Subject: Benchtop dispensing robot for phone frames

Hello,

We equip small electronics workshops with glueing stations, and build each robot into our own guarded bench. We need a benchtop four-axis dispensing gantry robot: three straight axes, and a fourth that turns the work, so that sealant can go on top of a phone frame and then along its edge. We expect to take about 300 a year.

It should travel 300 x 300 x 100 mm and turn the frame through 360 degrees. Speeds are 600 mm/s in both level directions, 300 mm/s vertically and 180 degrees/s in turning. It carries 10 kg on the work table, 2 kg of extra tooling beside the needle, and 0.5 kg in the turning holder, also upside down. The needle should return within 0.05 mm, and an edge bead should lie within 0.5 mm.

The frame is 158 x 76 mm and 7 mm high, with a rim 12 mm wide and 14 mm corners. Sealant comes in 300 ml plastic cartridges, 47 to 50 mm across, with an M15 x 1.5 nipple. Tips are 20 gauge, Luer lock. Our teaching pendant has a nine-pin RS-232 plug. The bench gives filtered air at up to 7 bar, and 350 W at 230 V.

Inside, the guard is 600 mm wide, 650 mm deep and 750 mm high, and its lid opens. The robot must stay within that with every axis at either end. Two people lift it in, so 40 kg is the limit. The needle must not sink when power fails, one stop button must cut drives and air, and drips must not reach the guides. The electrics follow EN 60204-1.

We aim at €3,500 a machine. You are a machining and sheet-metal shop: your deburring tumbler takes pieces up to 300 mm long, and tooling has to pay for itself within a year.

Regards

---

**What has to be moved**

I start from estimated masses. Table, turning drive and fixture come to about 3.9 kg, so the loaded table is 13.9 kg. The head is 5.6 kg, or 7.6 kg with 2 kg of tooling. Of that, 4.5 kg hangs on the vertical axis and pulls with 44 N. The turning axis sees little torque, but a long overhang.

**Move the work or move the bridge**

A moving bridge would leave the table still. But beam, uprights and loaded head come to about 14 kg, standing high above guides some 450 mm apart that must stay square. A fixed bridge with a moving table moves 13.9 kg, low down, on rails 54 mm apart. I take the fixed bridge: X and Z on it, Y and the turning axis R on the base.

The travel sets the width. A carriage runs 153 mm each way to its buffers. Its outer ball block reaches 22.5 + 17.4 mm further, so it needs 193 of the 200 mm on each side of a 400 mm rail. The motor's outer edge lies 220 mm from the middle, inside a 450 mm base. The uprights stand outside it, which makes 500 mm.

**One drive for both level axes**

A ball screw of 10 mm lead would have to turn at 3,600 rpm for 600 mm/s, where a stepper has little torque left. A toothed belt on a 20-tooth, 3 mm pulley moves 60 mm a turn, so 600 rpm is enough. At its full 2.8 A, a 1.2 N m motor on a 9.55 mm radius would give just over 120 N at its peak, but its shaft couldn't take the belt's pull. Both drivers are therefore set to 1.4 A, which leaves about 60 N. I count on half, 30 N, which accelerates the loaded table at 30 / 13.9 = 2.2 m/s².

X and Y share motor, pulley, belt, idler, rails and home sensor, which serves the price. The beam holds its motor inside; the Y bed's motor hangs under it, inside the base. The beam's 90 mm depth is a 12 mm lip, an 18 mm seat, 57 mm of room for the 56 mm motor and a 3 mm wall.

With 10 kg on the table's rear edge, the moment about the blocks is 98 N x 126 mm + 38 N x 51 mm = 14.3 N m. Over their 45 mm spacing, and with its share of the weight, the worst block carries about 193 N. At a rear corner, 98 N x 100 mm across the 54 mm between the rails adds 91 N. The sum is about a tenth of what a 12 mm block can take.

Each belt run is set to 35 N, just over the thrust that I count on. That pulls the motor shaft with 70 N at rest. With the carriage close to the motor, nearly the whole thrust comes on top: 30 N in normal use, up to 60 N at the peak. The sum is 130 N, under the shaft's 150 N rating. Full current would need 65 N in each run, and the pull would reach about 190 N while accelerating and 250 N at the peak.

**Holding the needle up**

With the same belt drive on Z, a brake would have to hold 44 N x 9.55 mm = 0.42 N m. A 12 x 10 ball screw needs only 44 x 10 / 2π = 70 N mm, so the 0.25 N m brake on a small stepper holds it three times over. At 300 mm/s the screw turns at 1,800 rpm. A third of the motor's 0.55 N m still gives about 100 N there. Two 688 bearings at the top locate the screw.

**Turning the frame over**

The fixture hangs from one side. A second bearing would have to stand beyond the nest's free end, which already reaches 30 mm past the table's edge. The nest's corner swings at 54 mm, so the axis lies 65 mm above the table.

Frame and fixture need under 0.5 N m. A motor alone would manage that, but one full step would move the frame's edge, 46 mm from the axis, by 1.4 mm. A 10:1 planetary gearhead makes that 0.14 mm, gives about 5.5 N m, and carries the overhang on a 14 mm shaft. It costs backlash: 20 arcminutes are 0.27 mm at that edge.

Nest, shelf and core are milled from phenolic laminate. Four ball plungers press the frame sideways with 28 N. With friction of 0.11 on two edges that holds 6 N, against 4.9 N for 0.5 kg upside down.

**Air all round the cartridge**

Sealing on the cartridge's own rim would be simplest. Its 1 mm plastic wall would then carry 0.7 x 49.5 / 2 = 17 MPa, too near the yield of polyethylene for a full shift. So an aluminium barrel holds the air, which stands inside and outside the cartridge alike. Where its wall under pressure is thinnest, 1.3 mm, the barrel sees 14 MPa, against a yield of some 240 MPa.

The cartridge goes in from above with outlet and needle attached. An arm below carries a guide that holds the Luer collar, so play in the barrel doesn't reach the tip.

**Sections, plate and sheet at 300 a year**

Castings would need patterns and still need milling. An extrusion die at some €1,500 adds €5 a machine over the first year. Seven sections make side members, uprights, beam, Y bed, Z housing and covers; X and Z share one cover section. Seats for rails and motors are milled afterwards, and 4 mm pins locate the frame.

Carriages, Z caps and nut bracket are milled from 6061 plate. Console, floor and panels are laser-cut sheet. Table and small plates, 200 mm long at most, fit the 300 mm tumbler; the longer pieces have their exposed edges broken separately.

The Y saddle's cheeks pass outside a raised cover, so drips fall clear of the rails.

**Leads that ride along, and the stop**

The X chain bends at about 38 mm and carries the Z leads and a 6 mm air tube. The Y chain has only 20 mm. A 5 mm motor lead would bend there at four diameters, so the R motor gets four single 1.8 mm cores, at eleven.

Motors, drivers, 24 V supply, chains and pneumatics are bought. Air passes a regulator and a 3/2 valve that vents at rest. One contact of the stop button drops the relay that feeds the drivers; the other disables them and drops brake and valve, past the controller. Supply, inlet, rear panel, console and both deck sheets each have an earth lead to the floor.

**Building and servicing it**

The base is pinned and screwed first. The Y unit, built on the bench, goes in from above. Console and floor with electrics follow, then left upright, X unit and right upright, so that each is pushed on to its pins from the side. Leads are plugged in before the deck sheets slide in. The Z unit is hung on the X carriage, then come barrel, table, fixture and chains, and last the rear panel. With that panel and its own earth lead off, the left deck slides out over board, drivers, fuse and valve.

**Check against the brief**

- Travel: met, with 306 x 306 x 104 mm between buffers against 300 x 300 x 100 mm, and 360 degrees. The tip stays 30 mm above the table at its lowest, so flat work there needs a riser, which isn't in the model yet.
- Speeds and payloads: met by calculation for the drives and the table's guides. Turning at 180 degrees/s takes 30 x 10 = 300 rpm from the motor. The loads on the head's guides and the gearhead's bearings must be worked out before release. The side pull on the X and Y motor shafts stays at about 70 + 60 = 130 N even at peak thrust, against a rating of 150 N. At 2.2 m/s² the loaded table reaches 600 mm/s in about 83 mm; with friction, that is to be tested. Bearing life is to be tested. The frame's grip is to be tested too.
- End stops: the loaded table brings 2.8 J and the buffers take an estimated 3.3 J. That is thin, and to be tested; if they fall short, larger buffers must go in.
- Return within 0.05 mm: to be tested. One microstep is 60 / 6,400 = 0.009 mm.
- Edge bead within 0.5 mm: to be tested; backlash uses 0.27 mm. Beyond about 10 degrees of tilt, the guide can meet the fixture before a short tip reaches the groove nearest the hub. That spot needs a longer needle, which the buyer has yet to be asked about.
- Frame, cartridge, tips and pendant: met. The nest leaves 0.6 mm round the 158 x 76 mm frame, the 51 mm bore takes cartridges up to 50 mm, and outlet, adapter and socket are M15 x 1.5, Luer lock and DE-9. Sealant flow at 7 bar is to be tested.
- Space: met for the robot itself, with about 508 mm wide, 574 mm deep and 644 mm high at the ends of travel, inside 600 x 650 x 750 mm. The pendant's plug in front and the mains plug behind share the 76 mm left in depth, which is to be tested. Drawing a cartridge takes about 810 mm, with the lid open.
- Mass: estimated at 32 kg against 40 kg, to be weighed.
- Power: met, with 24 V x 8.6 A = 206 W, or about 235 W from the mains, against 350 W.
- Power failure and stop: holding the needle is met by calculation, since the brake holds 157 N against 44 N at rest. How far the needle drops before the brake closes is still to be calculated from its closing time. The stop circuit and EN 60204-1 are to be tested.
- Drips: the covers keep them off from above; whether any creep in round the edges is to be tested.
- Tooling: seven extrusion dies at an estimated €1,500 come to €35 a machine in the first year. The drilling jigs, and what the dies save in a year, are not costed. Payback within the year is therefore open until they are.
- Price: not costed, so €3,500 isn't shown; a priced parts list is needed before release. Shared X and Y drives, motors without encoders and common sections serve it.

design.py (build123d, millimetres) builds the pieces and their assembly, and ends with product, the parts list, where each made piece names the folder of its shop programs. Part 1 of 5:

FILE: design.py
"""Benchtop four-axis dispensing robot: X and Z on a fixed bridge, Y and a tilting fixture (R) on the base."""

import math
from contextlib import contextmanager
from itertools import accumulate

from build123d import *


# ---------------------------------------------------------------- standards
PITCH = {2.5: 0.45, 3: 0.5, 4: 0.7, 5: 0.8, 6: 1, 8: 1.25}  # ISO coarse
TAP_DRILL = {2.5: 2.05, 3: 2.5, 4: 3.3, 5: 4.2, 6: 5, 8: 6.8}
CLEAR = {2.5: 2.9, 3: 3.4, 4: 4.5, 5: 5.5, 6: 6.6}  # ISO 273 medium
SINK, SINK_DEEP = {3: 6, 4: 7.5, 5: 9, 6: 11}, {4: 4.5, 5: 5.5}  # room for an ISO 4762 head
CONE = {3: 6.8, 4: 9.1}  # room for an ISO 10642 head
G18_D, G18_PITCH = 9.73, 0.907  # ISO 228 G1/8
SHEET, PLATE, BEND_R = 1.5, 2, 2
LEAD_IN = 0.5
BREAK = 0.25  # cut edges that a hand meets are broken by this much or tumbled; they are drawn square
CLINCH = {3: (4.2, 6.3, 1.5), 4: (5.4, 7.9, 2)}  # self-clinching nut: hole, body, height
TRIM_T, TRIM_LIP = 0.8, 1.5  # rubber edging round the cable ways
PIN_D, PIN_L, PIN_OUT, REAM_SPARE = 4, 10, 4, 0.5  # ISO 8734 m6 locating pins
PIN_GRIP, PIN_SLIP = 0.02, 0.02  # under- and oversize dowel reamers: a pin is pressed into one piece and slips into the other

# ---------------------------------------------------------------- base
FOOT_H, FOOT_YS, FOOT_L, FOOT_STUD = 25, (35, 425), 20, (23, 2, 6, 18)  # levelled on their studs
BASE_W, BASE_L, BASE_H = 450, 460, 115
DECK = FOOT_H + BASE_H
SIDE_W, SIDE_WALL, SIDE_ROOM = 25, 3, (16, 96)
INNER = BASE_W / 2 - SIDE_W
TEE_X, TEE_MOUTH, TEE_W, TEE_LIP, TEE_DEEP = 13, 7, 12, 2.5, 7.5
GROOVE_DEEP, GROOVE_H, GROOVE_DROP, GROOVE_PLAY = 4, 2, 3.5, 0.8  # the deck sheets slide in these
DECK_Z = DECK - GROOVE_DROP
LEDGE_W, LEDGE_T = 12, 5
FLOOR_Z, FLOOR_SCREW_YS = FOOT_H + PLATE, (25, 160, 300, 440)
CROSS_W, CROSS_H, CROSS_YS, CROSS_BOLTS = 15, 30, (7.5, 172.5, 379.5), (8, 22)
REAR_SCREW_ZS = (6, 101.5)
CONSOLE = [(0, 0), (-20, 0), (-58, -34), (-58, -58), (-42, -68), (-42, -BASE_H)]  # outer face, from the deck's front edge
CHEEK_FLANGE, CHEEK_SCREW_X = 58, 175
BUTTON_XS, TOGGLE_X, STOP_X = (-122, 0, 50, 150), -61, 100
BUTTON_D, TOGGLE_D, STOP_D, PANEL_PLAY, START_RING = 19, 12, 16, 0.4, (10, 12)
SOCKET_X, ROCKER_X, SOCKET_Z = -145, 130, -98
SOCKET_CUT, SOCKET_SCREWS, SOCKET_HOLE = (20, 11), 25, 3.2  # DE-9
ROCKER_CUT = (28.5, 22)
PANEL_NUT, BUTTON_STROKE, STOP_STROKE, TOGGLE_THROW, ROCKER_THROW = 3, 2.5, 4, 26, 16

# ---------------------------------------------------------------- inside the base
SUPPLY_AT, SUPPLY_HOLES, SUPPLY_THREAD = (120, 290), (150, 50), 3  # LRS-350: a screw may enter its bottom by 3 at most
FILTER_AT, FILTER_HOLES = (150, 105), 72
RELAY_AT, RELAY_HOLES = (60, 90), 72
FUSE_AT, FUSE_HOLES = (-72, 340), 44
STANDOFF = (3, 4.2, 8)
BOARD_AT, BOARD_SIZE, BOARD_HOLES, BOARD_T, BOARD_Z = (-100, 85), (160, 100), (150, 90), 1.6, FOOT_H + STANDOFF[2]
DRIVER_XS, DRIVER_Y, DRIVER_HOLES, DRIVER_H = {"x": -76, "z": -108, "y": -140, "r": -172}, 243, 112, 75.5
VALVE_AT, VALVE_HOLES, VALVE_HOLE_Y, VALVE_H = (-118, 355), 35, 9, 18
DECK_EARTH_X, DECK_EARTH_Y = 150, 448
EARTHS = {"supply": (40, 406, 0), "inlet": (40, 422, 0), "rear panel": (40, 438, 0), "console": (180, 45, -90),
          "deck left": (-DECK_EARTH_X, DECK_EARTH_Y, 180), "deck right": (DECK_EARTH_X, DECK_EARTH_Y, 0)}  # studs in the floor: x, y, way of the lug
CLIP_X, CLIP_D, CLIP_W, CLIP_T, CLIP_REACH = 160, 5, 10, 1.2, 10.5  # P-clips for the mains wires
REAR_EARTH_AT, CONSOLE_EARTH_AT, EARTH_STUD, LUG_T = (135, 45), (180, 70), (4, 10), 0.8
VENT_AT, VENT_SIZE, VENT_PITCH, VENTS = (60, 25), (40, 4), 10, 12
INLET_AT, INLET_CUT = (160, 68), (27.5, 32)  # IEC 60320 C14 with fuse
FAN_AT, FAN_T, FAN_FLANGE, FAN_HOLES, FAN_GRILLE = (85, 96), 25, 4, 50, (10, 17, 24)
BULKHEAD_AT, BULKHEAD_D = (-50, 42), 14
REGULATOR_AT, REGULATOR_D = (-110, 54), 28
# sockets on the motion board: x, y, pins
SOCKETS = {"pendant": (-60, -42, 4), "button 1": (-43, -42, 2), "toggle": (-30, -42, 2), "button 2": (-17, -42, 2), "button 3": (-4, -42, 2),
           "stop": (9, -42, 2), "button 4": (22, -42, 2), "y home": (38, -42, 3), "power": (58, -42, 2),
           "r step": (-61, 42, 6), "y step": (-42, 42, 6), "z step": (-23, 42, 6), "x step": (-4, 42, 6), "x home": (11.5, 42, 3),
           "z home": (23, 42, 3), "r home": (34.5, 42, 3), "brake": (46, 42, 2), "valve": (58, 42, 2), "fan": (72, 28, 2),
           "relay": (-62, 30, 2), "rail": (-12, 30, 2)}
# Supply, coils, switches and the lead that senses the drivers' rail each have a keyed series and a pitch of their own, so that none fits another's socket.
SERIES = dict.fromkeys(SOCKETS, "XH") | dict.fromkeys(("brake", "valve", "fan", "relay"), "Micro-Fit") | {"power": "VH", "rail": "MicroClasp"}
SERIES_PITCH = {"MicroClasp": 2, "XH": 2.5, "Micro-Fit": 3, "VH": 3.96}

# ---------------------------------------------------------------- linear units
# Their pieces are drawn with x along the travel, y across it and z out of the rail seats.
RAIL_W, RAIL_H, RAIL_PITCH, RAIL_END, RAIL_SINK = 12, 8, 25, 10, 4.5  # miniature size 12
BLOCK_L, BLOCK_W, BLOCK_TOP, BLOCK_HOLES = 34.7, 27, 13, (15, 20)
RAIL_L, RAIL_Y, BLOCK_XS, SEAT_Y = 400, 27, (-22.5, 22.5), 42
DATUM_H, DATUM_Y = 1.5, RAIL_Y - RAIL_W / 2  # shoulders for the master rail and its blocks; the other rail is set from it
STROKE = 153  # each way, to the buffers, with 7 clear beyond
CHANNEL_Y, CHANNEL_Z, MOTOR_Z = 16, -13, -18
N23, N23_L, N23_HOLES, N23_PILOT, N23_FLANGE, N23_SHAFT, N23_LEAD = 56.4, 56, 47.14, 38.1, 5, (8, 21), -48  # NEMA 23
N17, N17_L, N17_HOLES, N17_PILOT, N17_SHAFT, BRAKE_L = 42.3, 48, 31, 22, (5, 18), 28  # NEMA 17
MOTOR_BORE, SHAFT_FLAT, SEAT_STOCK = N23_PILOT + 0.1, 0.5, 0.5
BELT_PITCH, BELT_W, BELT_TEETH, PULLEY_TEETH, BELT_Z = 3, 15, 272, 20, -5  # HTD 3M
BELT_BACK, BELT_LAND, BELT_TOOTH = 0.8, 0.38, 1.15
BELT_R = PULLEY_TEETH * BELT_PITCH / math.tau
BELT_SPAN = (BELT_TEETH - PULLEY_TEETH) * BELT_PITCH / 2
BELT_PHASE = 0.5  # from the top of each wheel to the next tooth
MOTOR_X = 192
IDLER_X = MOTOR_X - BELT_SPAN
WHEEL_Z, WHEEL_L, WHEEL_D, WHEEL_FLANGE, PULLEY_HUB = -7, 19, 23, 1.2, (18, 7)
B685, B688 = (5, 6.9, 11, 5), (8, 10.6, 16, 5)  # bore, inner ring, outside, width
SPACER_D, SPACER_BORE, SPACER_L = 6.8, 5.1, 6.5
AXLE_D, AXLE_L, AXLE_THREAD, AXLE_NECK, AXLE_HEAD, AXLE_SLOT = 4.99, 22, 5.5, (4, 1.5), 2.8, (1, 1.2)
TENSIONER_X, TENSIONER_TAIL, TENSIONER_T, TENSIONER_TOP = (-30, 10), -14, 5, -2
LOCK_X, LOCK_Y, LOCK_SLOT, JACK_Z = -21.5, 9.5, 5, -7.5
Y_JACK_Z, JACK_LUG, JACK_NOTCH = 12, (10, 9, 16), 13  # the Y jack screw lies above the console's top, behind the end plate
CLAMP_X = (MOTOR_X + IDLER_X) / 2
CLAMP_L, CLAMP_Y, CLAMP_Z, CLAMP_LEDGE, CLAMP_SQUEEZE = 30, -5, -12, -6.2, 0.25
CLAMP_BOLT_X, CLAMP_BOLT_Y, CLAMP_SCREW_Z = 8, 2, -9.1
SENSOR_X, SENSOR_HOLES, SENSOR_LEAD, SENSOR_EAR = -211, 15.5, 6, 2
FLAG_X, FLAG_T, FLAG_W, FLAG_BASE, FLAG_DROP, FLAG_REACH, FLAG_HOLES = -45, 1, 8, 14.2, 4.4, 15, (-5.2, -11.2)  # its base passes beside the idler's flange
BUFFER_D, BUFFER_L, BUFFER_Y, BUFFER_Z = 8, 12, 12, 17  # a pair takes 3.3 J in 5 mm; the loaded table at full speed and thrust brings 2.8 J
BUFFER_STUD = (BUFFER_D, 1, 3, 6)
CARRIAGE_TOP, CHEEK_TOP = 21, 29
COVER_W, COVER_Z, COVER_T, COVER_FLAT, COVER_BEAD, COVER_SCREWS = 80, 22, 5, 40, 7.5, 15

# ---------------------------------------------------------------- Y
Y_MID, Y_SEAT, Y_POSE = BASE_L / 2, DECK - 8, -121
BED_W, BED_WALL, BED_WING, BED_KEEL, BED_BOLT_Y = 120, 8, 5, 31, 22
CROSS_Z = Y_SEAT + MOTOR_Z - CROSS_H
Y_COVER_TOP, Y_COVER_T, Y_COVER_LIP = 35, 3, 9
Y_PORT, Y_PLATE_SCREW = (56, 30.5), (45, 12.5)
Y_BLOCK_T, Y_BLOCK_W, Y_BLOCK_SCREW = 8, 100, 37
SADDLE_L, SADDLE_TOP, SADDLE_CHEEK, TABLE_Z = 110, 23, (61.5, 71.5), 38
TABLE_W, TABLE_L, TABLE_T, TABLE_GRID, TABLE_BOLTS, TABLE_SINK = 200, 150, 10, 20, (66.5, 28), 6
TABLE_SET_BACK, SADDLE_NOSE_W, SADDLE_TAIL = 51, 100, 90  # the table rides behind its ball blocks, so that its chain stays clear of the stop button
TABLE_Y, TABLE_TOP = Y_MID + Y_POSE + TABLE_SET_BACK, Y_SEAT + TABLE_Z + TABLE_T

# ---------------------------------------------------------------- bridge and X
UPRIGHT_W, UPRIGHT_D, UPRIGHT_H, UPRIGHT_WALL, UPRIGHT_END = 25, 90, 462, 4, 6
UPRIGHT_Y, BRIDGE_TOP = BASE_L - UPRIGHT_D, FOOT_H + UPRIGHT_H
UPRIGHT_BOLT_YS, UPRIGHT_BOLT_ZS, CAP_SCREWS = (20, 70), (9, 101.5), (15, 84)
BEAM_BOLT_YS, BEAM_PIN_Y, BEAM_PIN_Z = (24, 76), 30, -6
DUCT_Y, DUCT_W, DUCT_H, DUCT_R, DUCT_Z = 420, 32, 36, 6, 76  # way for the leads into the left upright
BEAM, BEAM_WALL, LIP_Z, BEAM_PORT_Y, BEAM_BOSS = 90, 3, 12, 38, (33, -58)
X_SEAT, X_MID, X_POSE = UPRIGHT_Y + LIP_Z, BRIDGE_TOP - BEAM / 2, -145
BEAM_BACK = LIP_Z - BEAM
HATCH_X, HATCH_Y, HATCH_SCREWS, HATCH_SIZE = 160, 31, (30, 74), (72, 84)
BEAM_EXIT_X, BEAM_EXIT, BEAM_EXIT_R = -168, 26, 4
X_CARRIAGE_L, X_CHEEK, X_WAIST = 100, (41, 58), (36, 51)
X_BLOCK_X, X_BLOCK_W, X_BLOCK_BOLT_Y = (215, 247), 70, 27
X_COVER_L, X_COVER_SCREW_X = 494, 242
HEAD_BOLT_X, HEAD_BOLT_Y, HEAD_PIN_Y, HEAD_BOSS = 44, 51, 46, 10  # the Z unit is screwed on from behind, over and under the beam

# ---------------------------------------------------------------- Z
Z_BOTTOM, Z_L, Z_W, Z_BACK, Z_CAPS = 310, 272, 100, -36, (7, 10)
Z_SEAT = X_SEAT - CHEEK_TOP + Z_BACK
Z_CHANNEL_Y, Z_CHANNEL_Z, Z_LIP_Y, Z_WALL = 22, -31, 44, 3
Z_RAIL_L, Z_RAIL_X, Z_RAIL_Y, Z_BLOCK_XS = 195, 99.5, 29, (12.5, 47.5)
Z_DATUM_Y = Z_RAIL_Y + RAIL_W / 2
Z_PORT_Y, Z_PORT_ZS, Z_CAP_SEAT = 45, (-4.5, -31.5), 3.5
Z_CAP_TAPS = (3, 5)  # for the cover, beyond the housing's ends; the lower screws are countersunk, as the slide plate passes over them
Z_STROKE, Z_POSE, Z_CHEEK = 104, 64, (42.5, 52)  # between the buffers, with 5 clear beyond each
Z_CHEEK_L, Z_TAIL_W, Z_BUFFER_Y, NUT_POCKET = 118, 72, 25, 4
Z_CARRIAGE_L, Z_CARRIAGE_X = Z_L - Z_STROKE - 2 * BUFFER_L, BUFFER_L + Z_POSE
SCREW_D, SCREW_LEAD, SCREW_Z, SCREW_ENDS = 12, 10, -9, (1, 176)
NUT_D, NUT_FLANGE, NUT_HOLES, NUT_X, BRACKET_L, BRACKET_W = 24, (40, 8), (16, 28), 1, 22, 30
BEARING_X, BEARING_L, BEARING_TOP, BEARING_BOLT_Y, RETAINER_HOLES = 144, 13, 6, 9, 20
BEARING_SHIM, BEARING_NIP = (14, 16, 0.1), 0.4  # the retainer clamps the outer rings on a shim, and the lock nut takes the play out
COUPLING_X, COUPLING, JOURNAL_D = 165, (19, 25), 6
Z_MOTOR_X, Z_MOTOR_PLATE, Z_MOTOR_BOLT_Y = 195, 6, 7
Z_SENSOR, Z_FLAG_X, Z_LEAD_X, Z_LEAD = (206, -33), 77, 241, (30, 16)
AIR_PORT_Y = -6
SLIDE_W, SLIDE_H, SLIDE_T, SLIDE_Z, SLIDE_CORNER = 106, 198, 8, 314, 3
SLIDE_Y = Z_SEAT - CHEEK_TOP - SLIDE_T
SLIDE_BOLT_X, SLIDE_BOLT_ZS = 47, (78, 113, 148, 183)
SLIDE_SPARE_X, SLIDE_SPARE_ZS = 37, (164, 184)

# ---------------------------------------------------------------- barrel; heights from the lower end of its tube
BARREL_X, BARREL_OUT, BARREL_Z = -13, 40, 354
BARREL_D, BARREL_BORE, BARREL_L = 55, 51, 221  # for 300 and 310 ml sealant cartridges, 47 to 50 across
CAP_THREAD, NOSE_THREAD = (55, 1, 18), (52, 1, 13)  # diameter, pitch, length
RELIEF, THREAD_DEEP, CAP_RELIEF, CAP_SKIRT = 3, 0.7, 4, (55.6, 4)  # the skirt passes over the tube, so that the cap closes on its seal alone
CAP_D, CAP_H, CAP_ROOF = 60, 34, 8
SEAL, SEAL_SQUEEZE = (54.8, 44, 3), 0.6  # on the barrel's rim
CAP_Z = BARREL_L - SEAL_SQUEEZE + SEAL[2] + CAP_ROOF - CAP_H
NOSE_L, NOSE_TIP, NOSE_BORE, NOSE_SPIGOT, NOSE_MOUTH = 19, 27, 22.2, 12, 46
NOSE_RING, NOSE_GLAND = (50, 1.5), (52.4, 2.5)  # O-ring: bore, cord; its room: diameter, width; squeezed by a fifth
OUTLET_RING, OUTLET_GLAND, OUTLET_RING_Z = (22, 2), (25.2, 2.65), -11
CARTRIDGE_D, CARTRIDGE_TOP, NIPPLE, NIPPLE_Z = 49.5, 217, (15, 1.5, 12), -18
OUTLET_D, OUTLET_TIP, OUTLET_Z, ADAPTER_THREAD = 22, 14, (-6, -46), (8, 1, 10)
ADAPTER_SEAL, LUER_COLLAR, LUER_LOCK = (8.2, 11.5, 1), (10, -17), 8  # DIN 7603 ring; ISO 80369-7 Luer lock
GRIP_W, GRIP_H, GRIP_Z, GRIP_FRONT, GRIP_GAP, GRIP_SCREW_X = 72, 30, 97, 32, 1, 31
GRIP_LUG, GRIP_LUG_X = 14, 25
PINCH_SINK, ARM_SINK, PLUNGER_Z = 6, 3, 193
ARM_W, ARM_T, ARM_TOP, ARM_KNEE, ARM_END, ARM_TIP, ARM_BOLT_ZS = 80, 8, 82, 7, -54, 26, (16, 66)
GUIDE_W, GUIDE_T, GUIDE_FRONT, GUIDE_BORE, GUIDE_MOUTH, GUIDE_SCREW_X = 32, 6, 12, 10.2, 12.2, 7
NEEDLE_TIP = -80

# ---------------------------------------------------------------- R; its drive is drawn with z along the shaft, from the gearhead's face
R_FACE_X, R_H = 95, 65
SUPPORT_T, SUPPORT_W, SUPPORT_R, SUPPORT_BOLT, SUPPORT_PIN = 10, 60, 38, 15, 25
GEAR_D, GEAR_PILOT, GEAR_PCD, GEAR_SHAFT, GEAR_STEPS, GEAR_RATIO = 58, 40, 52, (14, 35), (-12, -45, -69), 10
KEY_W, KEY_OUT, KEY_TOP = 5, 9, 9.3  # DIN 6885 key and keyway for a 14 mm shaft
GEAR_PLUG_Y, GEAR_PLUG_Z, GEAR_PLUG_D = 10, -61, 11
VANE_D, VANE_Z, VANE_NOTCH, VANE_ANGLE = 58, 16, (4, 6), -45
R_SENSOR_HOLES = (34, 8)
HUB_D, HUB_L, HUB_PCD, HUB_SET_Z = 30, 22, 22, 8
HUB_Z = VANE_Z + SHEET
FIXTURE_X = R_FACE_X - HUB_Z - HUB_L
END_T, END_W, END_TOP = 12, 60, 18
SHELF_L, SHELF_T, SHELF_BOLT_YS, SHELF_PIN_Y = 87, 15, (-14, 0, 14), 24
NEST_L, NEST_W, NEST_T, NEST_X = 168, 100, 20, -102
NEST_BOLT_XS, NEST_BOLT_YS, NEST_DOWEL_XS, DOWEL = (-88, -42), (-10, 22), (-76, -48), (4, 16)
NEST_HOLES = (71, -43)
WORK_L, WORK_W, WORK_R, WORK_H, WORK_RIM, WORK_Y, POCKET = 158, 76, 14, 7, 12, 8, 5
WORK_LUG_X, WORK_LUG, WORK_SLOT, WORK_SLOT_XS = 32, (8, 0.8), (12, 1), {-1: (-25,), 1: (-56, -41, -21)}
CORE_Z, CORE_T, CORE_SCREW_X = -9, 10, 19
FINGER_X, FINGER_W, FINGER_Y = 45, 22, 36  # notches in the nest's rear edge reach 10 under the workpiece's rim
CORE_PLAY, POCKET_PLAY = 0.15, 0.6  # round the workpiece
CATCH_XS, CATCH_Z, CATCH_L, CATCH_BALL, CATCH_STROKE = (-54, -32, 32, 54), -3, 9, 2.5, 0.8  # M4 ball plungers
BEAD_INSET = 4

# ---------------------------------------------------------------- cable chains, 10 x 30 on X and 10 x 20 on Y
LINK, LINK_H, LINK_CHEEK, LINK_BEND, CHAIN_END, CHAIN_HOLES = 20, 15, 3.5, 62, 24, (12.5, 19.5)
X_LINK_IN, Y_LINK_IN = 30, 20  # inner widths
X_LINKS, X_ANCHOR, X_TOW, X_RISE = 23, -123, -92, 75.5
Y_LINKS, Y_ANCHOR, Y_TOW, Y_CHAIN_X = 13, 180, 93, 94
Y_RISE = TABLE_TOP - DECK
STRIP_W, STRIP_YS, STRIP_SCREW_Y = Y_LINK_IN + 2 * LINK_CHEEK, (15, Y_ANCHOR + CHAIN_END), 50
GROMMET_Y, GROMMET_D = 220, 20
TOW_SHELF_XS, TOW_SHELF_L, TOW_LEG, TOW_SCREWS = (-140, -99), 87, 17, (-134, -127)
TOW_Z = BRIDGE_TOP + X_RISE
TOW_SCREW_Z = 11

XP, XN, YP, YN, ZP, ZN = (1, 0, 0), (-1, 0, 0), (0, 1, 0), (0, -1, 0), (0, 0, 1), (0, 0, -1)
CUT = Mode.SUBTRACT
HOLES = []  # the hole table of the pieces built so far


# ================================================================ features
def both(size):
    return -size, size


def grid(xs, ys, zs):
    xs, ys, zs = (v if isinstance(v, (tuple, list)) else (v,) for v in (xs, ys, zs))
    return [(x, y, z) for x in xs for y in ys for z in zs]


def pattern(centre, dx, dy, z):
    """Points on the corners of a rectangle, or at the ends of a line."""
    return grid(sorted({centre[0] - dx / 2, centre[0] + dx / 2}), sorted({centre[1] - dy / 2, centre[1] + dy / 2}), z)


def polar(r, angle, z=0):
    return r * math.cos(math.radians(angle)), r * math.sin(math.radians(angle)), z


def bolt_circle(d, count, start, z):
    return [polar(d / 2, start + k * 360 / count, z) for k in range(count)]


def along(points, way, by):
    return [tuple(Vector(p) + Vector(way) * by) for p in points]


def facing(point, way):
    """The place of a tool or screw that points along way."""
    return Location(Plane(point, z_dir=-Vector(way)))


def block(xs, ys, zs, mode=Mode.ADD):
    with Locations((sum(xs) / 2, sum(ys) / 2, sum(zs) / 2)):
        Box(abs(xs[1] - xs[0]), abs(ys[1] - ys[0]), abs(zs[1] - zs[0]), mode=mode)


def rod(points, way, d, length, mode=Mode.ADD):
    with Locations(*[facing(p, way) for p in points]):
        Cylinder(d / 2, length, align=(Align.CENTER, Align.CENTER, Align.MAX), mode=mode)


def disc(d, z0, z1, mode=Mode.ADD):
    rod([(0, 0, max(z0, z1))], ZN, d, abs(z1 - z0), mode)


def spigot(d, length):
    turned([(0, 0), (d / 2, 0), (d / 2, length - LEAD_IN), (d / 2 - LEAD_IN, length), (0, length)])


def hexagon(flats, z0, z1, mode=Mode.ADD):
    with BuildSketch(Plane.XY.offset(z0)) as section:
        RegularPolygon(flats / 2, 6, major_radius=False)
    extrude(section.sketch, z1 - z0, mode=mode)


def corners(xs, ys, r=0):
    return [(xs[0], ys[0], r), (xs[1], ys[0], r), (xs[1], ys[1], r), (xs[0], ys[1], r)]


def flipped(points, hand=-1):
    return [(hand * p[0], *p[1:]) for p in points][::hand]


def symmetric(half):
    return half + flipped(half)


def outline(points):
    """A face through corners (x, y) or (x, y, radius)."""
    with BuildSketch() as face:
        Polygon(*[p[:2] for p in points], align=None)
        for x, y, r in (p for p in points if len(p) > 2 and p[2]):
            fillet(face.vertices().sort_by_distance((x, y, 0))[0], r)
    return face.sketch


def prism(plane, points, start, end, voids=(), mode=Mode.ADD):
    outer, inner = outline(points), [outline(void) for void in voids]
    with BuildSketch(plane.offset(start)) as section:
        add(outer)
        for void in inner:
            add(void, mode=CUT)
    extrude(section.sketch, end - start, dir=plane.z_dir, mode=mode)


def turned(points, mode=Mode.ADD):
    """Revolves corners (radius, z) about z."""
    face = outline(points)
    with BuildSketch(Plane.XZ) as section:
        add(face)
    revolve(section.sketch, Axis.Z, mode=mode)


def drill(points, way, d, depth, kind="through"):
    """kind: through, flat (a flat floor) or ream."""
    HOLES.extend({"kind": kind, "at": p, "way": way, "d": d, "depth": depth} for p in points)
    rod(points, way, d, depth, CUT)


def tap(points, way, m, depth, blind=True):
    HOLES.extend({"kind": "blind tap" if blind else "tap", "at": p, "way": way, "d": m, "depth": depth} for p in points)
    rod(points, way, m, depth, CUT)
    if blind:
        rod(points, way, TAP_DRILL[m], depth + 3 * PITCH[m], CUT)


def ream(points, way, d, depth):
    """A blind hole for a pin that enters by depth."""
    HOLES.extend({"kind": "blind ream", "at": p, "way": way, "d": d, "depth": depth + REAM_SPARE} for p in points)
    rod(points, way, d, depth + REAM_SPARE, CUT)
    rod(points, way, round(d - 0.2, 1), depth + 2 * REAM_SPARE, CUT)


def pin_seats(points, way, out=PIN_OUT):
    ream(points, way, PIN_D - PIN_GRIP, PIN_L - out)


def pin_holes(points, way, wall=None):
    """A slip fit on the locating pins: through a wall, or blind."""
    if wall:
        drill(points, way, PIN_D + PIN_SLIP, wall, "ream")
    else:
        ream(points, way, PIN_D + PIN_SLIP, PIN_OUT)


def counterbore(points, way, m, sink, depth):
    drill(points, way, SINK[m], sink, "flat")
    drill(points, way, CLEAR[m], depth)


def flare(points, way, d, mouth):
    """A 90 degree cone at the mouth of each hole."""
    HOLES.extend({"kind": "cone", "at": p, "way": way, "d": mouth, "depth": mouth / 2} for p in points)
    with Locations(*[facing(p, way) for p in points]):
        Cone(d / 2, mouth / 2, (mouth - d) / 2, align=(Align.CENTER, Align.CENTER, Align.MAX), mode=CUT)


def countersink(points, way, m, depth):
    drill(points, way, CLEAR[m], depth)
    flare(points, way, CLEAR[m], CONE[m])


def bore(point, way, d, depth):
    """An H7 seat with a lead-in."""
    HOLES.append({"kind": "bore", "at": point, "way": way, "d": d, "depth": depth})
    rod([point], way, d, depth, CUT)
    with Locations(facing(point, way)):
        Cone(d / 2, d / 2 + LEAD_IN, LEAD_IN, align=(Align.CENTER, Align.CENTER, Align.MAX), mode=CUT)


def heading(a, b):
    return math.atan2(b[1] - a[1], b[0] - a[0])


def folds(line):
    """The angle by which a line turns left at each inner corner."""
    return [(heading(b, c) - heading(a, b) + math.pi) % math.tau - math.pi for a, b, c in zip(line, line[1:], line[2:])]


def folded(line, t, r):
    """Both faces of a bent sheet that lies to the left of the line."""
    near, far = [], []
    for k, ((x, y), turn) in enumerate(zip(line, [0, *folds(line), 0])):
        normal = heading(*line[max(k - 1, 0):max(k + 1, 2)]) + turn / 2 + math.pi / 2
        reach = t / math.cos(turn / 2)
        near.append((x, y, turn and r + t * (turn > 0)))
        far.append((x + reach * math.cos(normal), y + reach * math.sin(normal), turn and r + t * (turn < 0)))
    return near, far


def bent(plane, line, t, r, start, end):
    near, far = folded(line, t, r)
    prism(plane, near + far[::-1], start, end)


# ================================================================ base
def side_section(hand):
    groove, ledge = BASE_H - GROOVE_DROP, PLATE + LEDGE_T
    tee = [(TEE_MOUTH / 2, BASE_H, 0.5), (TEE_MOUTH / 2, BASE_H - TEE_LIP, 0.5), (TEE_W / 2, BASE_H - TEE_LIP, 0.5), (TEE_W / 2, BASE_H - TEE_DEEP, 1)]
    outer = [(0, 0, 0.5), (SIDE_W, 0, 1), (SIDE_W, BASE_H, 1), *[(TEE_X + x, z, r) for x, z, r in symmetric(tee)], (0, BASE_H, 0.5),
             (0, groove + GROOVE_H, 0.5), (GROOVE_DEEP, groove + GROOVE_H), (GROOVE_DEEP, groove), (0, groove, 0.5),
             (0, ledge, 1), (-LEDGE_W, ledge, 1), (-LEDGE_W, PLATE, 0.5), (0, PLATE)]
    return flipped(outer, hand), [flipped(corners((SIDE_WALL, SIDE_W - SIDE_WALL), SIDE_ROOM), hand)]


def side_member(hand):
    """Origin: the front lower corner of its inner face. hand: 1 right, -1 left."""
    outer, voids = side_section(hand)
    face, inward, middle = hand * SIDE_W, (-hand, 0, 0), hand * SIDE_W / 2
    cross = grid(face, CROSS_YS, [CROSS_Z - FOOT_H + z for z in CROSS_BOLTS])
    with BuildPart() as side:
        prism(Plane.XZ, outer, -BASE_L, 0, voids)
        drill(cross, inward, SINK[6], SIDE_WALL)
        drill(along(cross, inward, SIDE_W - SIDE_WALL), inward, CLEAR[6], SIDE_WALL)
        pin_holes(grid(0, CROSS_YS, CROSS_Z - FOOT_H + CROSS_H / 2), (hand, 0, 0), SIDE_WALL)
        tap(grid(face, [UPRIGHT_Y + y for y in UPRIGHT_BOLT_YS], UPRIGHT_BOLT_ZS), inward, 6, 14)
        pin_seats(grid(face, UPRIGHT_Y + UPRIGHT_D / 2, UPRIGHT_BOLT_ZS), inward)
        tap(grid(middle, FOOT_YS, 0), ZP, FOOT_STUD[2], SIDE_ROOM[0], False)
        tap(grid(-hand * LEDGE_W / 2, FLOOR_SCREW_YS, PLATE), ZP, 4, LEDGE_T, False)
        tap(grid(middle, BASE_L, REAR_SCREW_ZS), YN, 4, 10)
        if hand < 0:
            prism(Plane.YZ, duct(DUCT_Y, DUCT_Z), -SIDE_W, 0, mode=CUT)
    return side.part


def duct(y, z):
    return corners((y - DUCT_W / 2, y + DUCT_W / 2), (z - DUCT_H / 2, z + DUCT_H / 2), DUCT_R)


def make_side_left():
    return side_member(-1)


def make_side_right():
    return side_member(1)


def make_cross_member():
    with BuildPart() as member:
        block(both(INNER), both(CROSS_W / 2), (0, CROSS_H))
        for hand in (-1, 1):
            tap(grid(hand * INNER, 0, CROSS_BOLTS), (-hand, 0, 0), 6, 15)
            pin_seats([(hand * INNER, 0, CROSS_H / 2)], (-hand, 0, 0), SIDE_WALL)
        pin_seats([(0, 0, CROSS_H)], ZN)
        tap([(CLIP_X - CLIP_REACH, 0, 0)], ZP, 4, 12)
        drill(grid(both(BED_BOLT_Y), 0, CROSS_H), ZN, CLEAR[5], CROSS_H)
        drill(grid(both(CHEEK_SCREW_X), CROSS_W / 2, CROSS_BOLTS), YN, CLEAR[4], CROSS_W)
    return member.part


DECK_XS = (BED_W / 2 - GROOVE_DEEP + GROOVE_PLAY, INNER + GROOVE_DEEP - GROOVE_PLAY)
ANCHOR_YS = [Y_ANCHOR + y for y in CHAIN_HOLES]
DECK_NUTS = grid(Y_CHAIN_X, [STRIP_SCREW_Y, *ANCHOR_YS], 0)


def make_deck_left():
    """The lid over board, drivers, fuse and valve: it slides out once the rear panel and its earth lead are off."""
    with BuildPart() as deck:
        prism(Plane.XY, flipped(corners(DECK_XS, (0, BASE_L), 1)), 0, SHEET)
        drill([(-DECK_EARTH_X, DECK_EARTH_Y, SHEET)], ZN, EARTH_STUD[0], SHEET)
    return deck.part


def make_deck_right():
    with BuildPart() as deck:
        prism(Plane.XY, corners(DECK_XS, (0, BASE_L), 1), 0, SHEET)
        drill(DECK_NUTS, ZP, CLINCH[3][0], SHEET)
        drill([(DECK_EARTH_X, DECK_EARTH_Y, SHEET)], ZN, EARTH_STUD[0], SHEET)
        drill([(Y_CHAIN_X, GROMMET_Y, SHEET)], ZN, GROMMET_D, SHEET)
    return deck.part


def make_chain_strip():
    """The Y chain runs on it, level with the console."""
    with BuildPart() as strip:
        prism(Plane.XY, corners(both(STRIP_W / 2), STRIP_YS, 3), 0, PLATE)
        drill(grid(0, ANCHOR_YS, PLATE), ZN, CLEAR[3], PLATE)
        countersink([(0, STRIP_SCREW_Y, PLATE)], ZN, 3, PLATE)
    return strip.part


FLOOR_SCREWS = grid(both(INNER - LEDGE_W / 2), FLOOR_SCREW_YS, 0)
SUPPLY_SCREWS = pattern(SUPPLY_AT, *SUPPLY_HOLES[::-1], 0)
UNIT_SCREWS = [*pattern(FILTER_AT, 0, FILTER_HOLES, PLATE), *pattern(RELAY_AT, 0, RELAY_HOLES, PLATE), *pattern(FUSE_AT, 0, FUSE_HOLES, PLATE),
               *[p for x in DRIVER_XS.values() for p in pattern((x, DRIVER_Y), 0, DRIVER_HOLES, PLATE)]]
VALVE_SCREWS = pattern((VALVE_AT[0], VALVE_AT[1] - VALVE_HOLE_Y), VALVE_HOLES, 0, PLATE)
BOARD_POSTS = [*pattern((0, 0), *BOARD_HOLES, 0), *pattern((0, 0), 0, 62, 0)]


def make_floor():
    edge, front = INNER - 0.5, CONSOLE[-1][0] + SHEET + GROOVE_PLAY
    with BuildPart() as floor:
        prism(Plane.XY, symmetric([(BASE_W / 2, front, 1), (BASE_W / 2, -0.5, 1), (edge, -0.5), (edge, BASE_L, 1)]), 0, PLATE)
        drill(FLOOR_SCREWS + SUPPLY_SCREWS, ZP, CLEAR[4], PLATE)
        drill(along(BOARD_POSTS, BOARD_AT, 1), ZP, STANDOFF[1], PLATE)  # self-clinching standoffs
        drill([(x, y, 0) for x, y, _ in EARTHS.values()], ZP, EARTH_STUD[0], PLATE)  # self-clinching earth studs
        drill(UNIT_SCREWS, ZN, CLINCH[4][0], PLATE)
        drill(VALVE_SCREWS, ZN, CLEAR[3], PLATE)
        with BuildSketch(), Locations(VENT_AT), GridLocations(VENT_PITCH, 0, VENTS, 1):
            SlotOverall(*VENT_SIZE, rotation=90)
        extrude(amount=PLATE, mode=CUT)
    return floor.part


def on_rear(at):
    """x and z of the machine, on the rear panel as seen from behind."""
    return -at[0], at[1] - FOOT_H


REAR_SCREWS = grid(both(INNER + SIDE_W / 2), REAR_SCREW_ZS, SHEET)
FAN_SCREWS = pattern(on_rear(FAN_AT), FAN_HOLES, FAN_HOLES, SHEET)


def make_rear_panel():
    with BuildPart() as panel:
        prism(Plane.XY, corners(both(BASE_W / 2), (0, BASE_H), 2), 0, SHEET)
        drill(REAR_SCREWS + FAN_SCREWS, ZN, CLEAR[4], SHEET)
        drill([(*on_rear(REAR_EARTH_AT), SHEET)], ZN, EARTH_STUD[0], SHEET)
        for at, d in ((BULKHEAD_AT, BULKHEAD_D), (REGULATOR_AT, REGULATOR_D)):
            drill([(*on_rear(at), SHEET)], ZN, d + PANEL_PLAY, SHEET)
        arcs = [Edge.make_circle(r, start_angle=a + 200 / r, end_angle=a + 120 - 200 / r) for r in FAN_GRILLE for a in (0, 120, 240)]
        with BuildSketch():
            with Locations(on_rear(INLET_AT)):
                RectangleRounded(*INLET_CUT, 1)
            with Locations(on_rear(FAN_AT)):
                for arc in arcs:
                    SlotArc(arc, VENT_SIZE[1])
        extrude(amount=SHEET, mode=CUT)
    return panel.part


SLOPE = heading(CONSOLE[2], CONSOLE[1])


def on_slope(x):
    return Pos(x, *[(a + b) / 2 for a, b in zip(CONSOLE[1], CONSOLE[2])]) * Rot(math.degrees(SLOPE), 0, 0)


def on_front(x):
    return Pos(x, CONSOLE[-1][0], SOCKET_Z) * Rot(90, 0, 0)


SLOPE_HOLES = [*[(x, BUTTON_D) for x in BUTTON_XS], (TOGGLE_X, TOGGLE_D), (STOP_X, STOP_D)]


def d_shape(w, h, r):
    return symmetric([(w / 2 - h * math.tan(math.radians(10)), -h / 2, r), (w / 2, h / 2, r)])


def make_console():
    with BuildPart() as console:
        bent(Plane.YZ, CONSOLE, SHEET, BEND_R, *both(BASE_W / 2))
        for x, d in SLOPE_HOLES:
            with Locations(on_slope(x)):
                Hole((d + PANEL_PLAY) / 2, 2 * SHEET)
        prism(Plane(on_front(ROCKER_X)), corners(both(ROCKER_CUT[0] / 2), both(ROCKER_CUT[1] / 2)), -SHEET, 0, mode=CUT)
        prism(Plane(on_front(SOCKET_X)), d_shape(*SOCKET_CUT, 2), -SHEET, 0, mode=CUT)
        with Locations(on_front(SOCKET_X)), GridLocations(SOCKET_SCREWS, 0, 2, 1):
            Hole(SOCKET_HOLE / 2, 2 * SHEET)
    return console.part


CHEEK_EDGE = [(-PLATE - BEND_R, -SHEET), *folded(CONSOLE, SHEET, BEND_R)[1][1:-1], (CONSOLE[-1][0] + SHEET, PLATE - BASE_H), (-PLATE - BEND_R, PLATE - BASE_H)]
CHEEK_LINE = [(BASE_W / 2, -2 * PLATE - BEND_R), (BASE_W / 2, 0), (BASE_W / 2 - CHEEK_FLANGE, 0)]
CHEEK_SCREW_ZS = [CROSS_Z - DECK + z for z in CROSS_BOLTS]


def cheek_holes(hand):
    """For two clinch nuts, and on the right for the console's earth stud."""
    return [(CHEEK_SCREW_X, z, CLINCH[4][0]) for z in CHEEK_SCREW_ZS] + [(CONSOLE_EARTH_AT[0], CONSOLE_EARTH_AT[1] - DECK, EARTH_STUD[0])] * (hand > 0)


def cheek(hand):
    """Closes the console's end, TIG welded and ground; its flange is screwed to the front cross member."""
    with BuildPart() as end:
        prism(Plane.YZ, CHEEK_EDGE, *sorted((hand * BASE_W / 2, hand * (BASE_W / 2 - PLATE))))
        bent(Plane.XY, flipped(CHEEK_LINE, hand), PLATE, BEND_R, PLATE - BASE_H, -SHEET)
        for x, z, d in cheek_holes(hand):
            drill([(hand * x, 0, z)], YN, d, PLATE)
    return end.part


def make_cheek_left():
    return cheek(-1)


def make_cheek_right():
    return cheek(1)


# ================================================================ shared by the linear units
def rail_holes(length, middle=0):
    gaps = (length - 2 * RAIL_END) // RAIL_PITCH
    return [middle + (k - gaps / 2) * RAIL_PITCH for k in range(gaps + 1)]


def block_holes(xs, y, z):
    return [p for centre in grid(xs, both(y), 0) for p in pattern(centre, *BLOCK_HOLES, z)]


def belt_section(half, stock):
    """The outline of beam or Y bed: a half and its mirror image, with the belt's channel and the master rail's shoulder between them."""
    channel = [(CHANNEL_Y, stock), (CHANNEL_Y, CHANNEL_Z), (-CHANNEL_Y, CHANNEL_Z)]
    return half + channel + [(-CHANNEL_Y, DATUM_H), (-DATUM_Y - stock, DATUM_H), (-DATUM_Y - stock, stock)] + flipped(half)


def belt_axis_holes():
    """For rails, motor, tensioner and home sensor, in the beam and in the Y bed."""
    motor = pattern((MOTOR_X, 0), N23_HOLES, N23_HOLES, 0)
    tap(grid(rail_holes(RAIL_L), both(RAIL_Y), 0), ZN, 3, 6)
    rod([(MOTOR_X, 0, DATUM_H)], ZN, MOTOR_BORE, DATUM_H - MOTOR_Z, CUT)
    drill(motor, ZN, CLEAR[4], 8, "flat")
    tap(along(motor, ZN, 8), ZN, 4, -MOTOR_Z - 8, False)
    tap(grid(IDLER_X + LOCK_X, both(LOCK_Y), CHANNEL_Z), ZN, 4, CHANNEL_Z - MOTOR_Z, False)
    tap(pattern((SENSOR_X, RAIL_Y), 0, SENSOR_HOLES, 0), ZN, 2.5, 6)
    drill([(SENSOR_X, RAIL_Y, 0)], ZN, SENSOR_LEAD, -MOTOR_Z)


def carriage_body(xs, top, cheeks, cheek_top):
    """A plate on the ball blocks, with two cheeks that pass the cover."""
    prism(Plane.YZ, symmetric([(cheeks[1], BLOCK_TOP), (cheeks[1], cheek_top), (cheeks[0], cheek_top), (cheeks[0], top)]), *xs)


BLOCK_SEAT, CLAMP_SEAT = BLOCK_TOP + 5, BLOCK_TOP + 4  # under the heads of the carriages' screws
CLAMP_BOLT_XS = [CLAMP_X + x for x in both(CLAMP_BOLT_X)]


def block_shoulder():
    """Under a carriage; the master rail's ball blocks lie against it."""
    side = BLOCK_W / 2 - RAIL_Y
    block(both(BLOCK_XS[1] + BLOCK_W / 2), (side, side + DATUM_H), (BLOCK_TOP - DATUM_H, BLOCK_TOP))


def belt_carriage_holes(top):
    counterbore(block_holes(BLOCK_XS, RAIL_Y, top), ZN, 3, top - BLOCK_SEAT, top - BLOCK_TOP)
    counterbore(grid(CLAMP_BOLT_XS, CLAMP_BOLT_Y, top), ZN, 4, top - CLAMP_SEAT, top - BLOCK_TOP)
    tap(grid(FLAG_X, [RAIL_Y + y for y in FLAG_HOLES], top), ZN, 3, top - BLOCK_TOP, False)


CLAMP_FACE, CLAMP_TOP = BELT_R - BELT_LAND, BELT_R + BELT_BACK - CLAMP_SQUEEZE
CLAMP_GROOVE = (2.2, 1.25)


def make_belt_clamp():
    """Its ten grooves take the teeth of the HTD 3M belt."""
    w, deep = CLAMP_GROOVE
    with BuildPart() as clamp:
        prism(Plane.YZ, [(CLAMP_Y, CLAMP_Z), (CLAMP_TOP, CLAMP_Z), (CLAMP_TOP, CLAMP_LEDGE), (CLAMP_FACE, CLAMP_LEDGE), (CLAMP_FACE, BLOCK_TOP), (CLAMP_Y, BLOCK_TOP)], *both(CLAMP_L / 2))
        with BuildSketch(Plane.XZ.offset(-CLAMP_FACE)), Locations((0, BLOCK_TOP)), GridLocations(BELT_PITCH, 0, CLAMP_L // BELT_PITCH - 2, 1):
            SlotCenterToCenter(2 * (BLOCK_TOP - BELT_Z), w, rotation=90)
        extrude(amount=deep, mode=CUT)
        for hand in (-1, 1):  # the end grooves are open to the side
            prism(Plane.XZ, flipped([(CLAMP_L / 2 - (BELT_PITCH + w) / 2, BELT_Z - w / 2, w / 2), (CLAMP_L / 2, BELT_Z - w / 2), (CLAMP_L / 2, BLOCK_TOP), (CLAMP_L / 2 - (BELT_PITCH + w) / 2, BLOCK_TOP)], hand), -CLAMP_FACE, deep - CLAMP_FACE, mode=CUT)
        tap(grid(both(CLAMP_BOLT_X), CLAMP_TOP, CLAMP_SCREW_Z), YN, 3, 7)
        tap(grid(both(CLAMP_BOLT_X), CLAMP_BOLT_Y, BLOCK_TOP), ZN, 4, 10)
    return clamp.part


def make_clamp_plate():
    with BuildPart() as plate:
        prism(Plane.XY, corners(both(CLAMP_L / 2), (CLAMP_Z - 0.5, BLOCK_TOP - 2), 1), 0, PLATE)
        drill(grid(both(CLAMP_BOLT_X), CLAMP_SCREW_Z, PLATE), ZN, CLEAR[3], PLATE)
    return plate.part


def tensioner_body():
    """Slides in the channel; origin on the idler's axis."""
    sides = both(CHANNEL_Y - 0.3)
    block(TENSIONER_X, sides, (CHANNEL_Z, CHANNEL_Z + TENSIONER_T))
    block((TENSIONER_X[0], TENSIONER_TAIL), sides, (CHANNEL_Z, TENSIONER_TOP))
    disc(SPACER_D, CHANNEL_Z, WHEEL_Z)
    tap([(0, 0, WHEEL_Z)], ZN, 5, WHEEL_Z - CHANNEL_Z, False)
    with BuildSketch(Plane.XY.offset(CHANNEL_Z)) as slots, Locations(*grid(LOCK_X, both(LOCK_Y), 0)):
        SlotCenterToCenter(LOCK_SLOT, CLEAR[4])
    extrude(slots.sketch, -CHANNEL_Z, mode=CUT)


def make_tensioner():
    with BuildPart() as tensioner:
        tensioner_body()
        tap([(TENSIONER_X[0], 0, JACK_Z)], XP, 4, 11)
    return tensioner.part


def make_y_tensioner():
    length, w, top = JACK_LUG
    with BuildPart() as tensioner:
        tensioner_body()
        block((TENSIONER_X[0], TENSIONER_X[0] + length), both(w / 2), (TENSIONER_TOP, top))
        tap([(TENSIONER_X[0], 0, Y_JACK_Z)], XP, 4, length, False)
    return tensioner.part


AXLE = [(0, -AXLE_L), (1.9, -AXLE_L), (AXLE_D / 2, 0.6 - AXLE_L), (AXLE_D / 2, 0), (SPACER_D / 2, 0), (SPACER_D / 2, AXLE_HEAD), (0, AXLE_HEAD)]


def make_idler_axle():
    """Origin under the head; the end is M5."""
    neck = AXLE_THREAD - AXLE_L
    with BuildPart() as axle:
        turned(AXLE)
        turned(corners((AXLE_NECK[0] / 2, AXLE_D), (neck, neck + AXLE_NECK[1])), CUT)
        block(both(SPACER_D), both(AXLE_SLOT[0] / 2), (AXLE_HEAD - AXLE_SLOT[1], AXLE_HEAD), CUT)
    return axle.part


def make_idler_spacer():
    with BuildPart() as spacer:
        turned(corners((SPACER_BORE / 2, SPACER_D / 2), (0, SPACER_L)))
    return spacer.part


FLAG_LINE = [(FLAG_T / 2, -FLAG_DROP), (FLAG_T / 2, 0), (-FLAG_BASE, 0)]
FLAG_BLADE = -2.2


def make_home_flag():
    """Hangs under a carriage; its blade enters the slotted sensor."""
    with BuildPart() as flag:
        bent(Plane.YZ, FLAG_LINE, FLAG_T, FLAG_T, *both(FLAG_W / 2))
        block((-FLAG_REACH, 0), both(FLAG_T / 2), (-FLAG_DROP, FLAG_BLADE))
        drill(grid(0, FLAG_HOLES, 0), ZN, CLEAR[3], FLAG_T)
    return flag.part


def cover_section():
    """A crowned strip with a bead along each edge, for X and Z."""
    edge, top = COVER_W / 2, COVER_Z + COVER_T
    return symmetric([(edge, COVER_Z, 0.5), (edge, top - 1, 1), (edge - COVER_BEAD + 1, top - 1, 0.5), (edge - COVER_BEAD, top - 1.8), (COVER_FLAT / 2 + 4, top, 35)]), []


# ================================================================ Y
def bed_section(stock=0):
    edge, groove, top = BED_W / 2, DECK_Z - Y_SEAT, DECK - Y_SEAT
    return belt_section([(BED_KEEL, MOTOR_Z, 1), (BED_KEEL, -BED_WING, 2), (edge, -BED_WING, 1), (edge, groove, 0.5), (edge - GROOVE_DEEP, groove),
                         (edge - GROOVE_DEEP, groove + GROOVE_H), (edge, groove + GROOVE_H, 0.5), (edge, top, 0.5), (edge - BED_WALL, top, 0.5),
                         (edge - BED_WALL, stock)], stock), []


Y_BLOCK_X = Y_MID - PLATE - Y_BLOCK_T / 2
BED_BOLTS = grid([y - Y_MID for y in CROSS_YS], both(BED_BOLT_Y), MOTOR_Z)
BED_PINS = grid([y - Y_MID for y in CROSS_YS[::2]], 0, CHANNEL_Z)


def make_y_bed():
    with BuildPart() as bed:
        prism(Plane.YZ, bed_section()[0], *both(Y_MID))
        belt_axis_holes()
        drill(grid(both(Y_BLOCK_X), both(Y_BLOCK_SCREW), 0), ZN, CLEAR[4], BED_WING)
        tap(BED_BOLTS, ZP, 5, 12)
        pin_holes(BED_PINS, ZN, CHANNEL_Z - MOTOR_Z)
    return bed.part


def make_y_end_block():
    """Its +x face looks at the saddle."""
    tongue, face, arch = CHANNEL_Y - 3.5, Y_BLOCK_T / 2, DATUM_H + 0.5
    with BuildPart() as end:
        prism(Plane.YZ, symmetric([(tongue, CHANNEL_Z + 0.5, 1), (tongue, arch, 3.2), (DATUM_Y + 2, arch, 3.2), (DATUM_Y + 6, 0),
                                   (Y_BLOCK_W / 2, 0), (Y_BLOCK_W / 2, Y_COVER_TOP - Y_COVER_T)]), *both(face))
        tap(grid(face, both(Y_PLATE_SCREW[0]), Y_PLATE_SCREW[1]), XN, 4, Y_BLOCK_T, False)
        tap(grid(face, both(BUFFER_Y), BUFFER_Z), XN, 3, Y_BLOCK_T, False)
        counterbore([(-face, 0, Y_JACK_Z)], XP, 4, SINK_DEEP[4], Y_BLOCK_T)
        tap(grid(0, both(Y_BLOCK_SCREW), 0), ZP, 4, 9)
    return end.part


def make_y_end_plate():
    with BuildPart() as plate:
        prism(Plane.XY, corners(both(BED_W / 2), (DECK - Y_SEAT, Y_COVER_TOP), 1), 0, PLATE)
        drill(grid(both(Y_PLATE_SCREW[0]), Y_PLATE_SCREW[1], PLATE), ZN, CLEAR[4], PLATE)
        drill(grid(both(Y_PORT[0]), Y_PORT[1], PLATE), ZN, CLEAR[3], PLATE)
    return plate.part

def y_cover_section():
    edge, low, under = BED_W / 2, Y_COVER_TOP - Y_COVER_LIP, Y_COVER_TOP - Y_COVER_T
    return symmetric([(edge - BED_WALL, under, 1.5), (edge - BED_WALL, low, 1), (edge, low, 1), (edge, Y_COVER_TOP, 1)]), []


Y_COVER_L = BASE_L - 2 * PLATE


def make_y_cover():
    with BuildPart() as cover:
        prism(Plane.YZ, y_cover_section()[0], *both(Y_COVER_L / 2))
        for hand in (-1, 1):
            tap(grid(hand * Y_COVER_L / 2, both(Y_PORT[0]), Y_PORT[1]), (-hand, 0, 0), 3, 8)
    return cover.part


SADDLE_PINS = grid(TABLE_SET_BACK, both(TABLE_BOLTS[0]), TABLE_Z)


def make_y_saddle():
    """Origin under the middle of its ball blocks. Its nose runs under the cover, and its cheeks reach back past the end block."""
    half, zs = SADDLE_L / 2, (BLOCK_TOP, TABLE_Z)
    with BuildPart() as saddle:
        carriage_body((-half, SADDLE_TAIL), SADDLE_TOP, SADDLE_CHEEK, TABLE_Z)
        prism(Plane.XY, corners((half, SADDLE_L), both(SADDLE_CHEEK[0]), 11), *zs, mode=CUT)
        for hand in (-1, 1):
            prism(Plane.XY, corners((-SADDLE_L, TABLE_SET_BACK - half), sorted((hand * SADDLE_NOSE_W / 2, hand * SADDLE_L)), 11), *zs, mode=CUT)
        prism(Plane.XY, corners((-SADDLE_L, JACK_NOTCH - half), both(JACK_NOTCH / 2), 5.5), *zs, mode=CUT)
        block_shoulder()
        belt_carriage_holes(SADDLE_TOP)
        tap(grid([TABLE_SET_BACK + x for x in both(TABLE_BOLTS[1])], both(TABLE_BOLTS[0]), TABLE_Z), ZN, 5, 10)
        pin_seats(SADDLE_PINS, ZN)
    return saddle.part


TABLE_SCREWS = grid(both(TABLE_BOLTS[0]), both(TABLE_BOLTS[1]), 0)
SUPPORT_SCREWS = grid(R_FACE_X - SUPPORT_T / 2, both(SUPPORT_BOLT), -TABLE_T)
SUPPORT_PINS = grid(R_FACE_X - SUPPORT_T / 2, both(SUPPORT_PIN), 0)


def make_table():
    """Origin in the middle of its top."""
    tow = grid(Y_CHAIN_X, [Y_TOW - TABLE_Y + y for y in CHAIN_HOLES], 0)
    field = [tuple(at.position) for at in GridLocations(TABLE_GRID, TABLE_GRID, 10, 8)]
    free = [p for p in field if all(math.dist(p[:2], q[:2]) > 11 for q in TABLE_SCREWS + SUPPORT_SCREWS + SUPPORT_PINS + tow)]
    with BuildPart() as table:
        prism(Plane.XY, corners(both(TABLE_W / 2), both(TABLE_L / 2), 1), -TABLE_T, 0)
        tap(free, ZN, 4, TABLE_T, False)
        tap(tow, ZN, 3, TABLE_T, False)
        counterbore(TABLE_SCREWS, ZN, 5, TABLE_SINK, TABLE_T)
        counterbore(SUPPORT_SCREWS, ZP, 5, TABLE_SINK, TABLE_T)
        pin_seats(SUPPORT_PINS, ZN)
        pin_holes(grid(both(TABLE_BOLTS[0]), 0, -TABLE_T), ZP)
    return table.part


# ================================================================ bridge and X
def upright_section(hand):
    return flipped(corners((0, UPRIGHT_W), (0, UPRIGHT_D), 1.5), hand), [flipped(corners((UPRIGHT_WALL, UPRIGHT_W - UPRIGHT_WALL), (UPRIGHT_END, UPRIGHT_D - UPRIGHT_END), 2), hand)]


BEAM_LEVEL = X_MID - FOOT_H
BEAM_BOLT_ZS = (BEAM_LEVEL - BEAM_PORT_Y, BEAM_LEVEL + BEAM_PORT_Y)
UPRIGHT_PINS = grid(0, UPRIGHT_D / 2, UPRIGHT_BOLT_ZS) + grid(0, LIP_Z - BEAM_PIN_Z, [BEAM_LEVEL + y for y in both(BEAM_PIN_Y)])


def upright(hand):
    """Origin: the front lower corner of its inner face."""
    outer, voids = upright_section(hand)
    inward, middle = (-hand, 0, 0), hand * UPRIGHT_W / 2
    bolts = grid(hand * UPRIGHT_W, UPRIGHT_BOLT_YS, UPRIGHT_BOLT_ZS) + grid(hand * UPRIGHT_W, BEAM_BOLT_YS, BEAM_BOLT_ZS)
    with BuildPart() as post:
        prism(Plane.XY, outer, 0, UPRIGHT_H, voids)
        drill(bolts, inward, SINK[6], UPRIGHT_WALL)
        drill(along(bolts, inward, UPRIGHT_W - UPRIGHT_WALL), inward, CLEAR[6], UPRIGHT_WALL)
        pin_holes(UPRIGHT_PINS, (hand, 0, 0), UPRIGHT_WALL)
        tap(grid(middle, 0, [BEAM_LEVEL + y for y in both(X_BLOCK_BOLT_Y)]), YP, 4, UPRIGHT_END, False)
        tap(pattern((middle, UPRIGHT_D / 2), *CAP_SCREWS, UPRIGHT_H), ZN, 3, 8)
        if hand < 0:
            jack = [(-UPRIGHT_W, LIP_Z - JACK_Z, BEAM_LEVEL)]
            drill(jack, inward, SINK[6], UPRIGHT_WALL)
            drill(along(jack, inward, UPRIGHT_W - UPRIGHT_WALL), inward, CLEAR[4], UPRIGHT_WALL)
            for z in (DUCT_Z, BEAM_LEVEL):
                prism(Plane.YZ, duct(DUCT_Y - UPRIGHT_Y, z), -UPRIGHT_WALL, 0, mode=CUT)
    return post.part


def make_upright_left():
    return upright(-1)


def make_upright_right():
    return upright(1)


def make_upright_cap():
    with BuildPart() as cap:
        prism(Plane.XY, corners(both(UPRIGHT_W / 2), both(UPRIGHT_D / 2), 1.5), 0, SHEET)
        drill(pattern((0, 0), *CAP_SCREWS, SHEET), ZN, CLEAR[3], SHEET)
    return cap.part


def beam_section(stock=0):
    half, back = BEAM / 2, BEAM_BACK + BEAM_WALL
    outer = belt_section([(half, BEAM_BACK, 1.5), (half, LIP_Z, 1.5), (SEAT_Y, LIP_Z, 0.5), (SEAT_Y, stock)], stock)
    return outer, [symmetric([(BEAM_BOSS[0], back, 1), (*BEAM_BOSS, 3), (SEAT_Y, BEAM_BOSS[1], 2), (SEAT_Y, MOTOR_Z, 2)])]


HATCH_MID = BASE_W / 2 - HATCH_SIZE[0] / 2 - 0.5
HATCH = corners((HATCH_X, BASE_W / 2 + 5), both(HATCH_Y), 4)
EXIT = corners([BEAM_EXIT_X + x for x in both(BEAM_EXIT / 2)], [X_SEAT - DUCT_Y + z for z in both(BEAM_EXIT / 2)], BEAM_EXIT_R)


def make_beam():
    outer, voids = beam_section()
    with BuildPart() as beam:
        prism(Plane.YZ, outer, *both(BASE_W / 2), voids)
        belt_axis_holes()
        for hand in (-1, 1):
            tap(grid(hand * BASE_W / 2, both(BEAM_PORT_Y), [LIP_Z - y for y in BEAM_BOLT_YS]), (-hand, 0, 0), 6, 14)
            pin_seats(grid(hand * BASE_W / 2, both(BEAM_PIN_Y), BEAM_PIN_Z), (-hand, 0, 0))
        prism(Plane.XY, HATCH, BEAM_BACK, BEAM_BACK + BEAM_WALL, mode=CUT)
        tap(pattern((HATCH_MID, 0), *HATCH_SCREWS, BEAM_BACK), ZP, 3, 7)
        prism(Plane.XZ, EXIT, -BEAM / 2, -SEAT_Y, mode=CUT)
        tap(grid([X_ANCHOR - x for x in CHAIN_HOLES], BEAM / 2, X_SEAT - DUCT_Y), YN, 3, BEAM_WALL, False)
    return beam.part


def make_motor_hatch():
    with BuildPart() as hatch:
        with BuildSketch():
            RectangleRounded(*HATCH_SIZE, 3)
            with GridLocations(0, VENT_PITCH, 1, 5):
                SlotOverall(*VENT_SIZE, mode=CUT)
        extrude(amount=SHEET)
        drill(pattern((0, 0), *HATCH_SCREWS, SHEET), ZN, CLEAR[3], SHEET)
    return hatch.part


X_BLOCK_BOLTS = grid((BASE_W + UPRIGHT_W) / 2, both(X_BLOCK_BOLT_Y), COVER_Z)


def make_x_end_block():
    """Stands the cover off the upright and carries two buffers."""
    with BuildPart() as end:
        prism(Plane.XY, corners(X_BLOCK_X, both(X_BLOCK_W / 2), 1), LIP_Z, COVER_Z)
        counterbore(X_BLOCK_BOLTS, ZN, 4, SINK_DEEP[4], COVER_Z - LIP_Z)
        tap(grid(X_COVER_SCREW_X, both(COVER_SCREWS), COVER_Z), ZN, 4, COVER_Z - LIP_Z, False)
        tap(grid(X_BLOCK_X[0], both(BUFFER_Y), BUFFER_Z), XP, 3, 7)
    return end.part


X_COVER_SCREWS = grid(both(X_COVER_SCREW_X), both(COVER_SCREWS), COVER_Z + COVER_T)
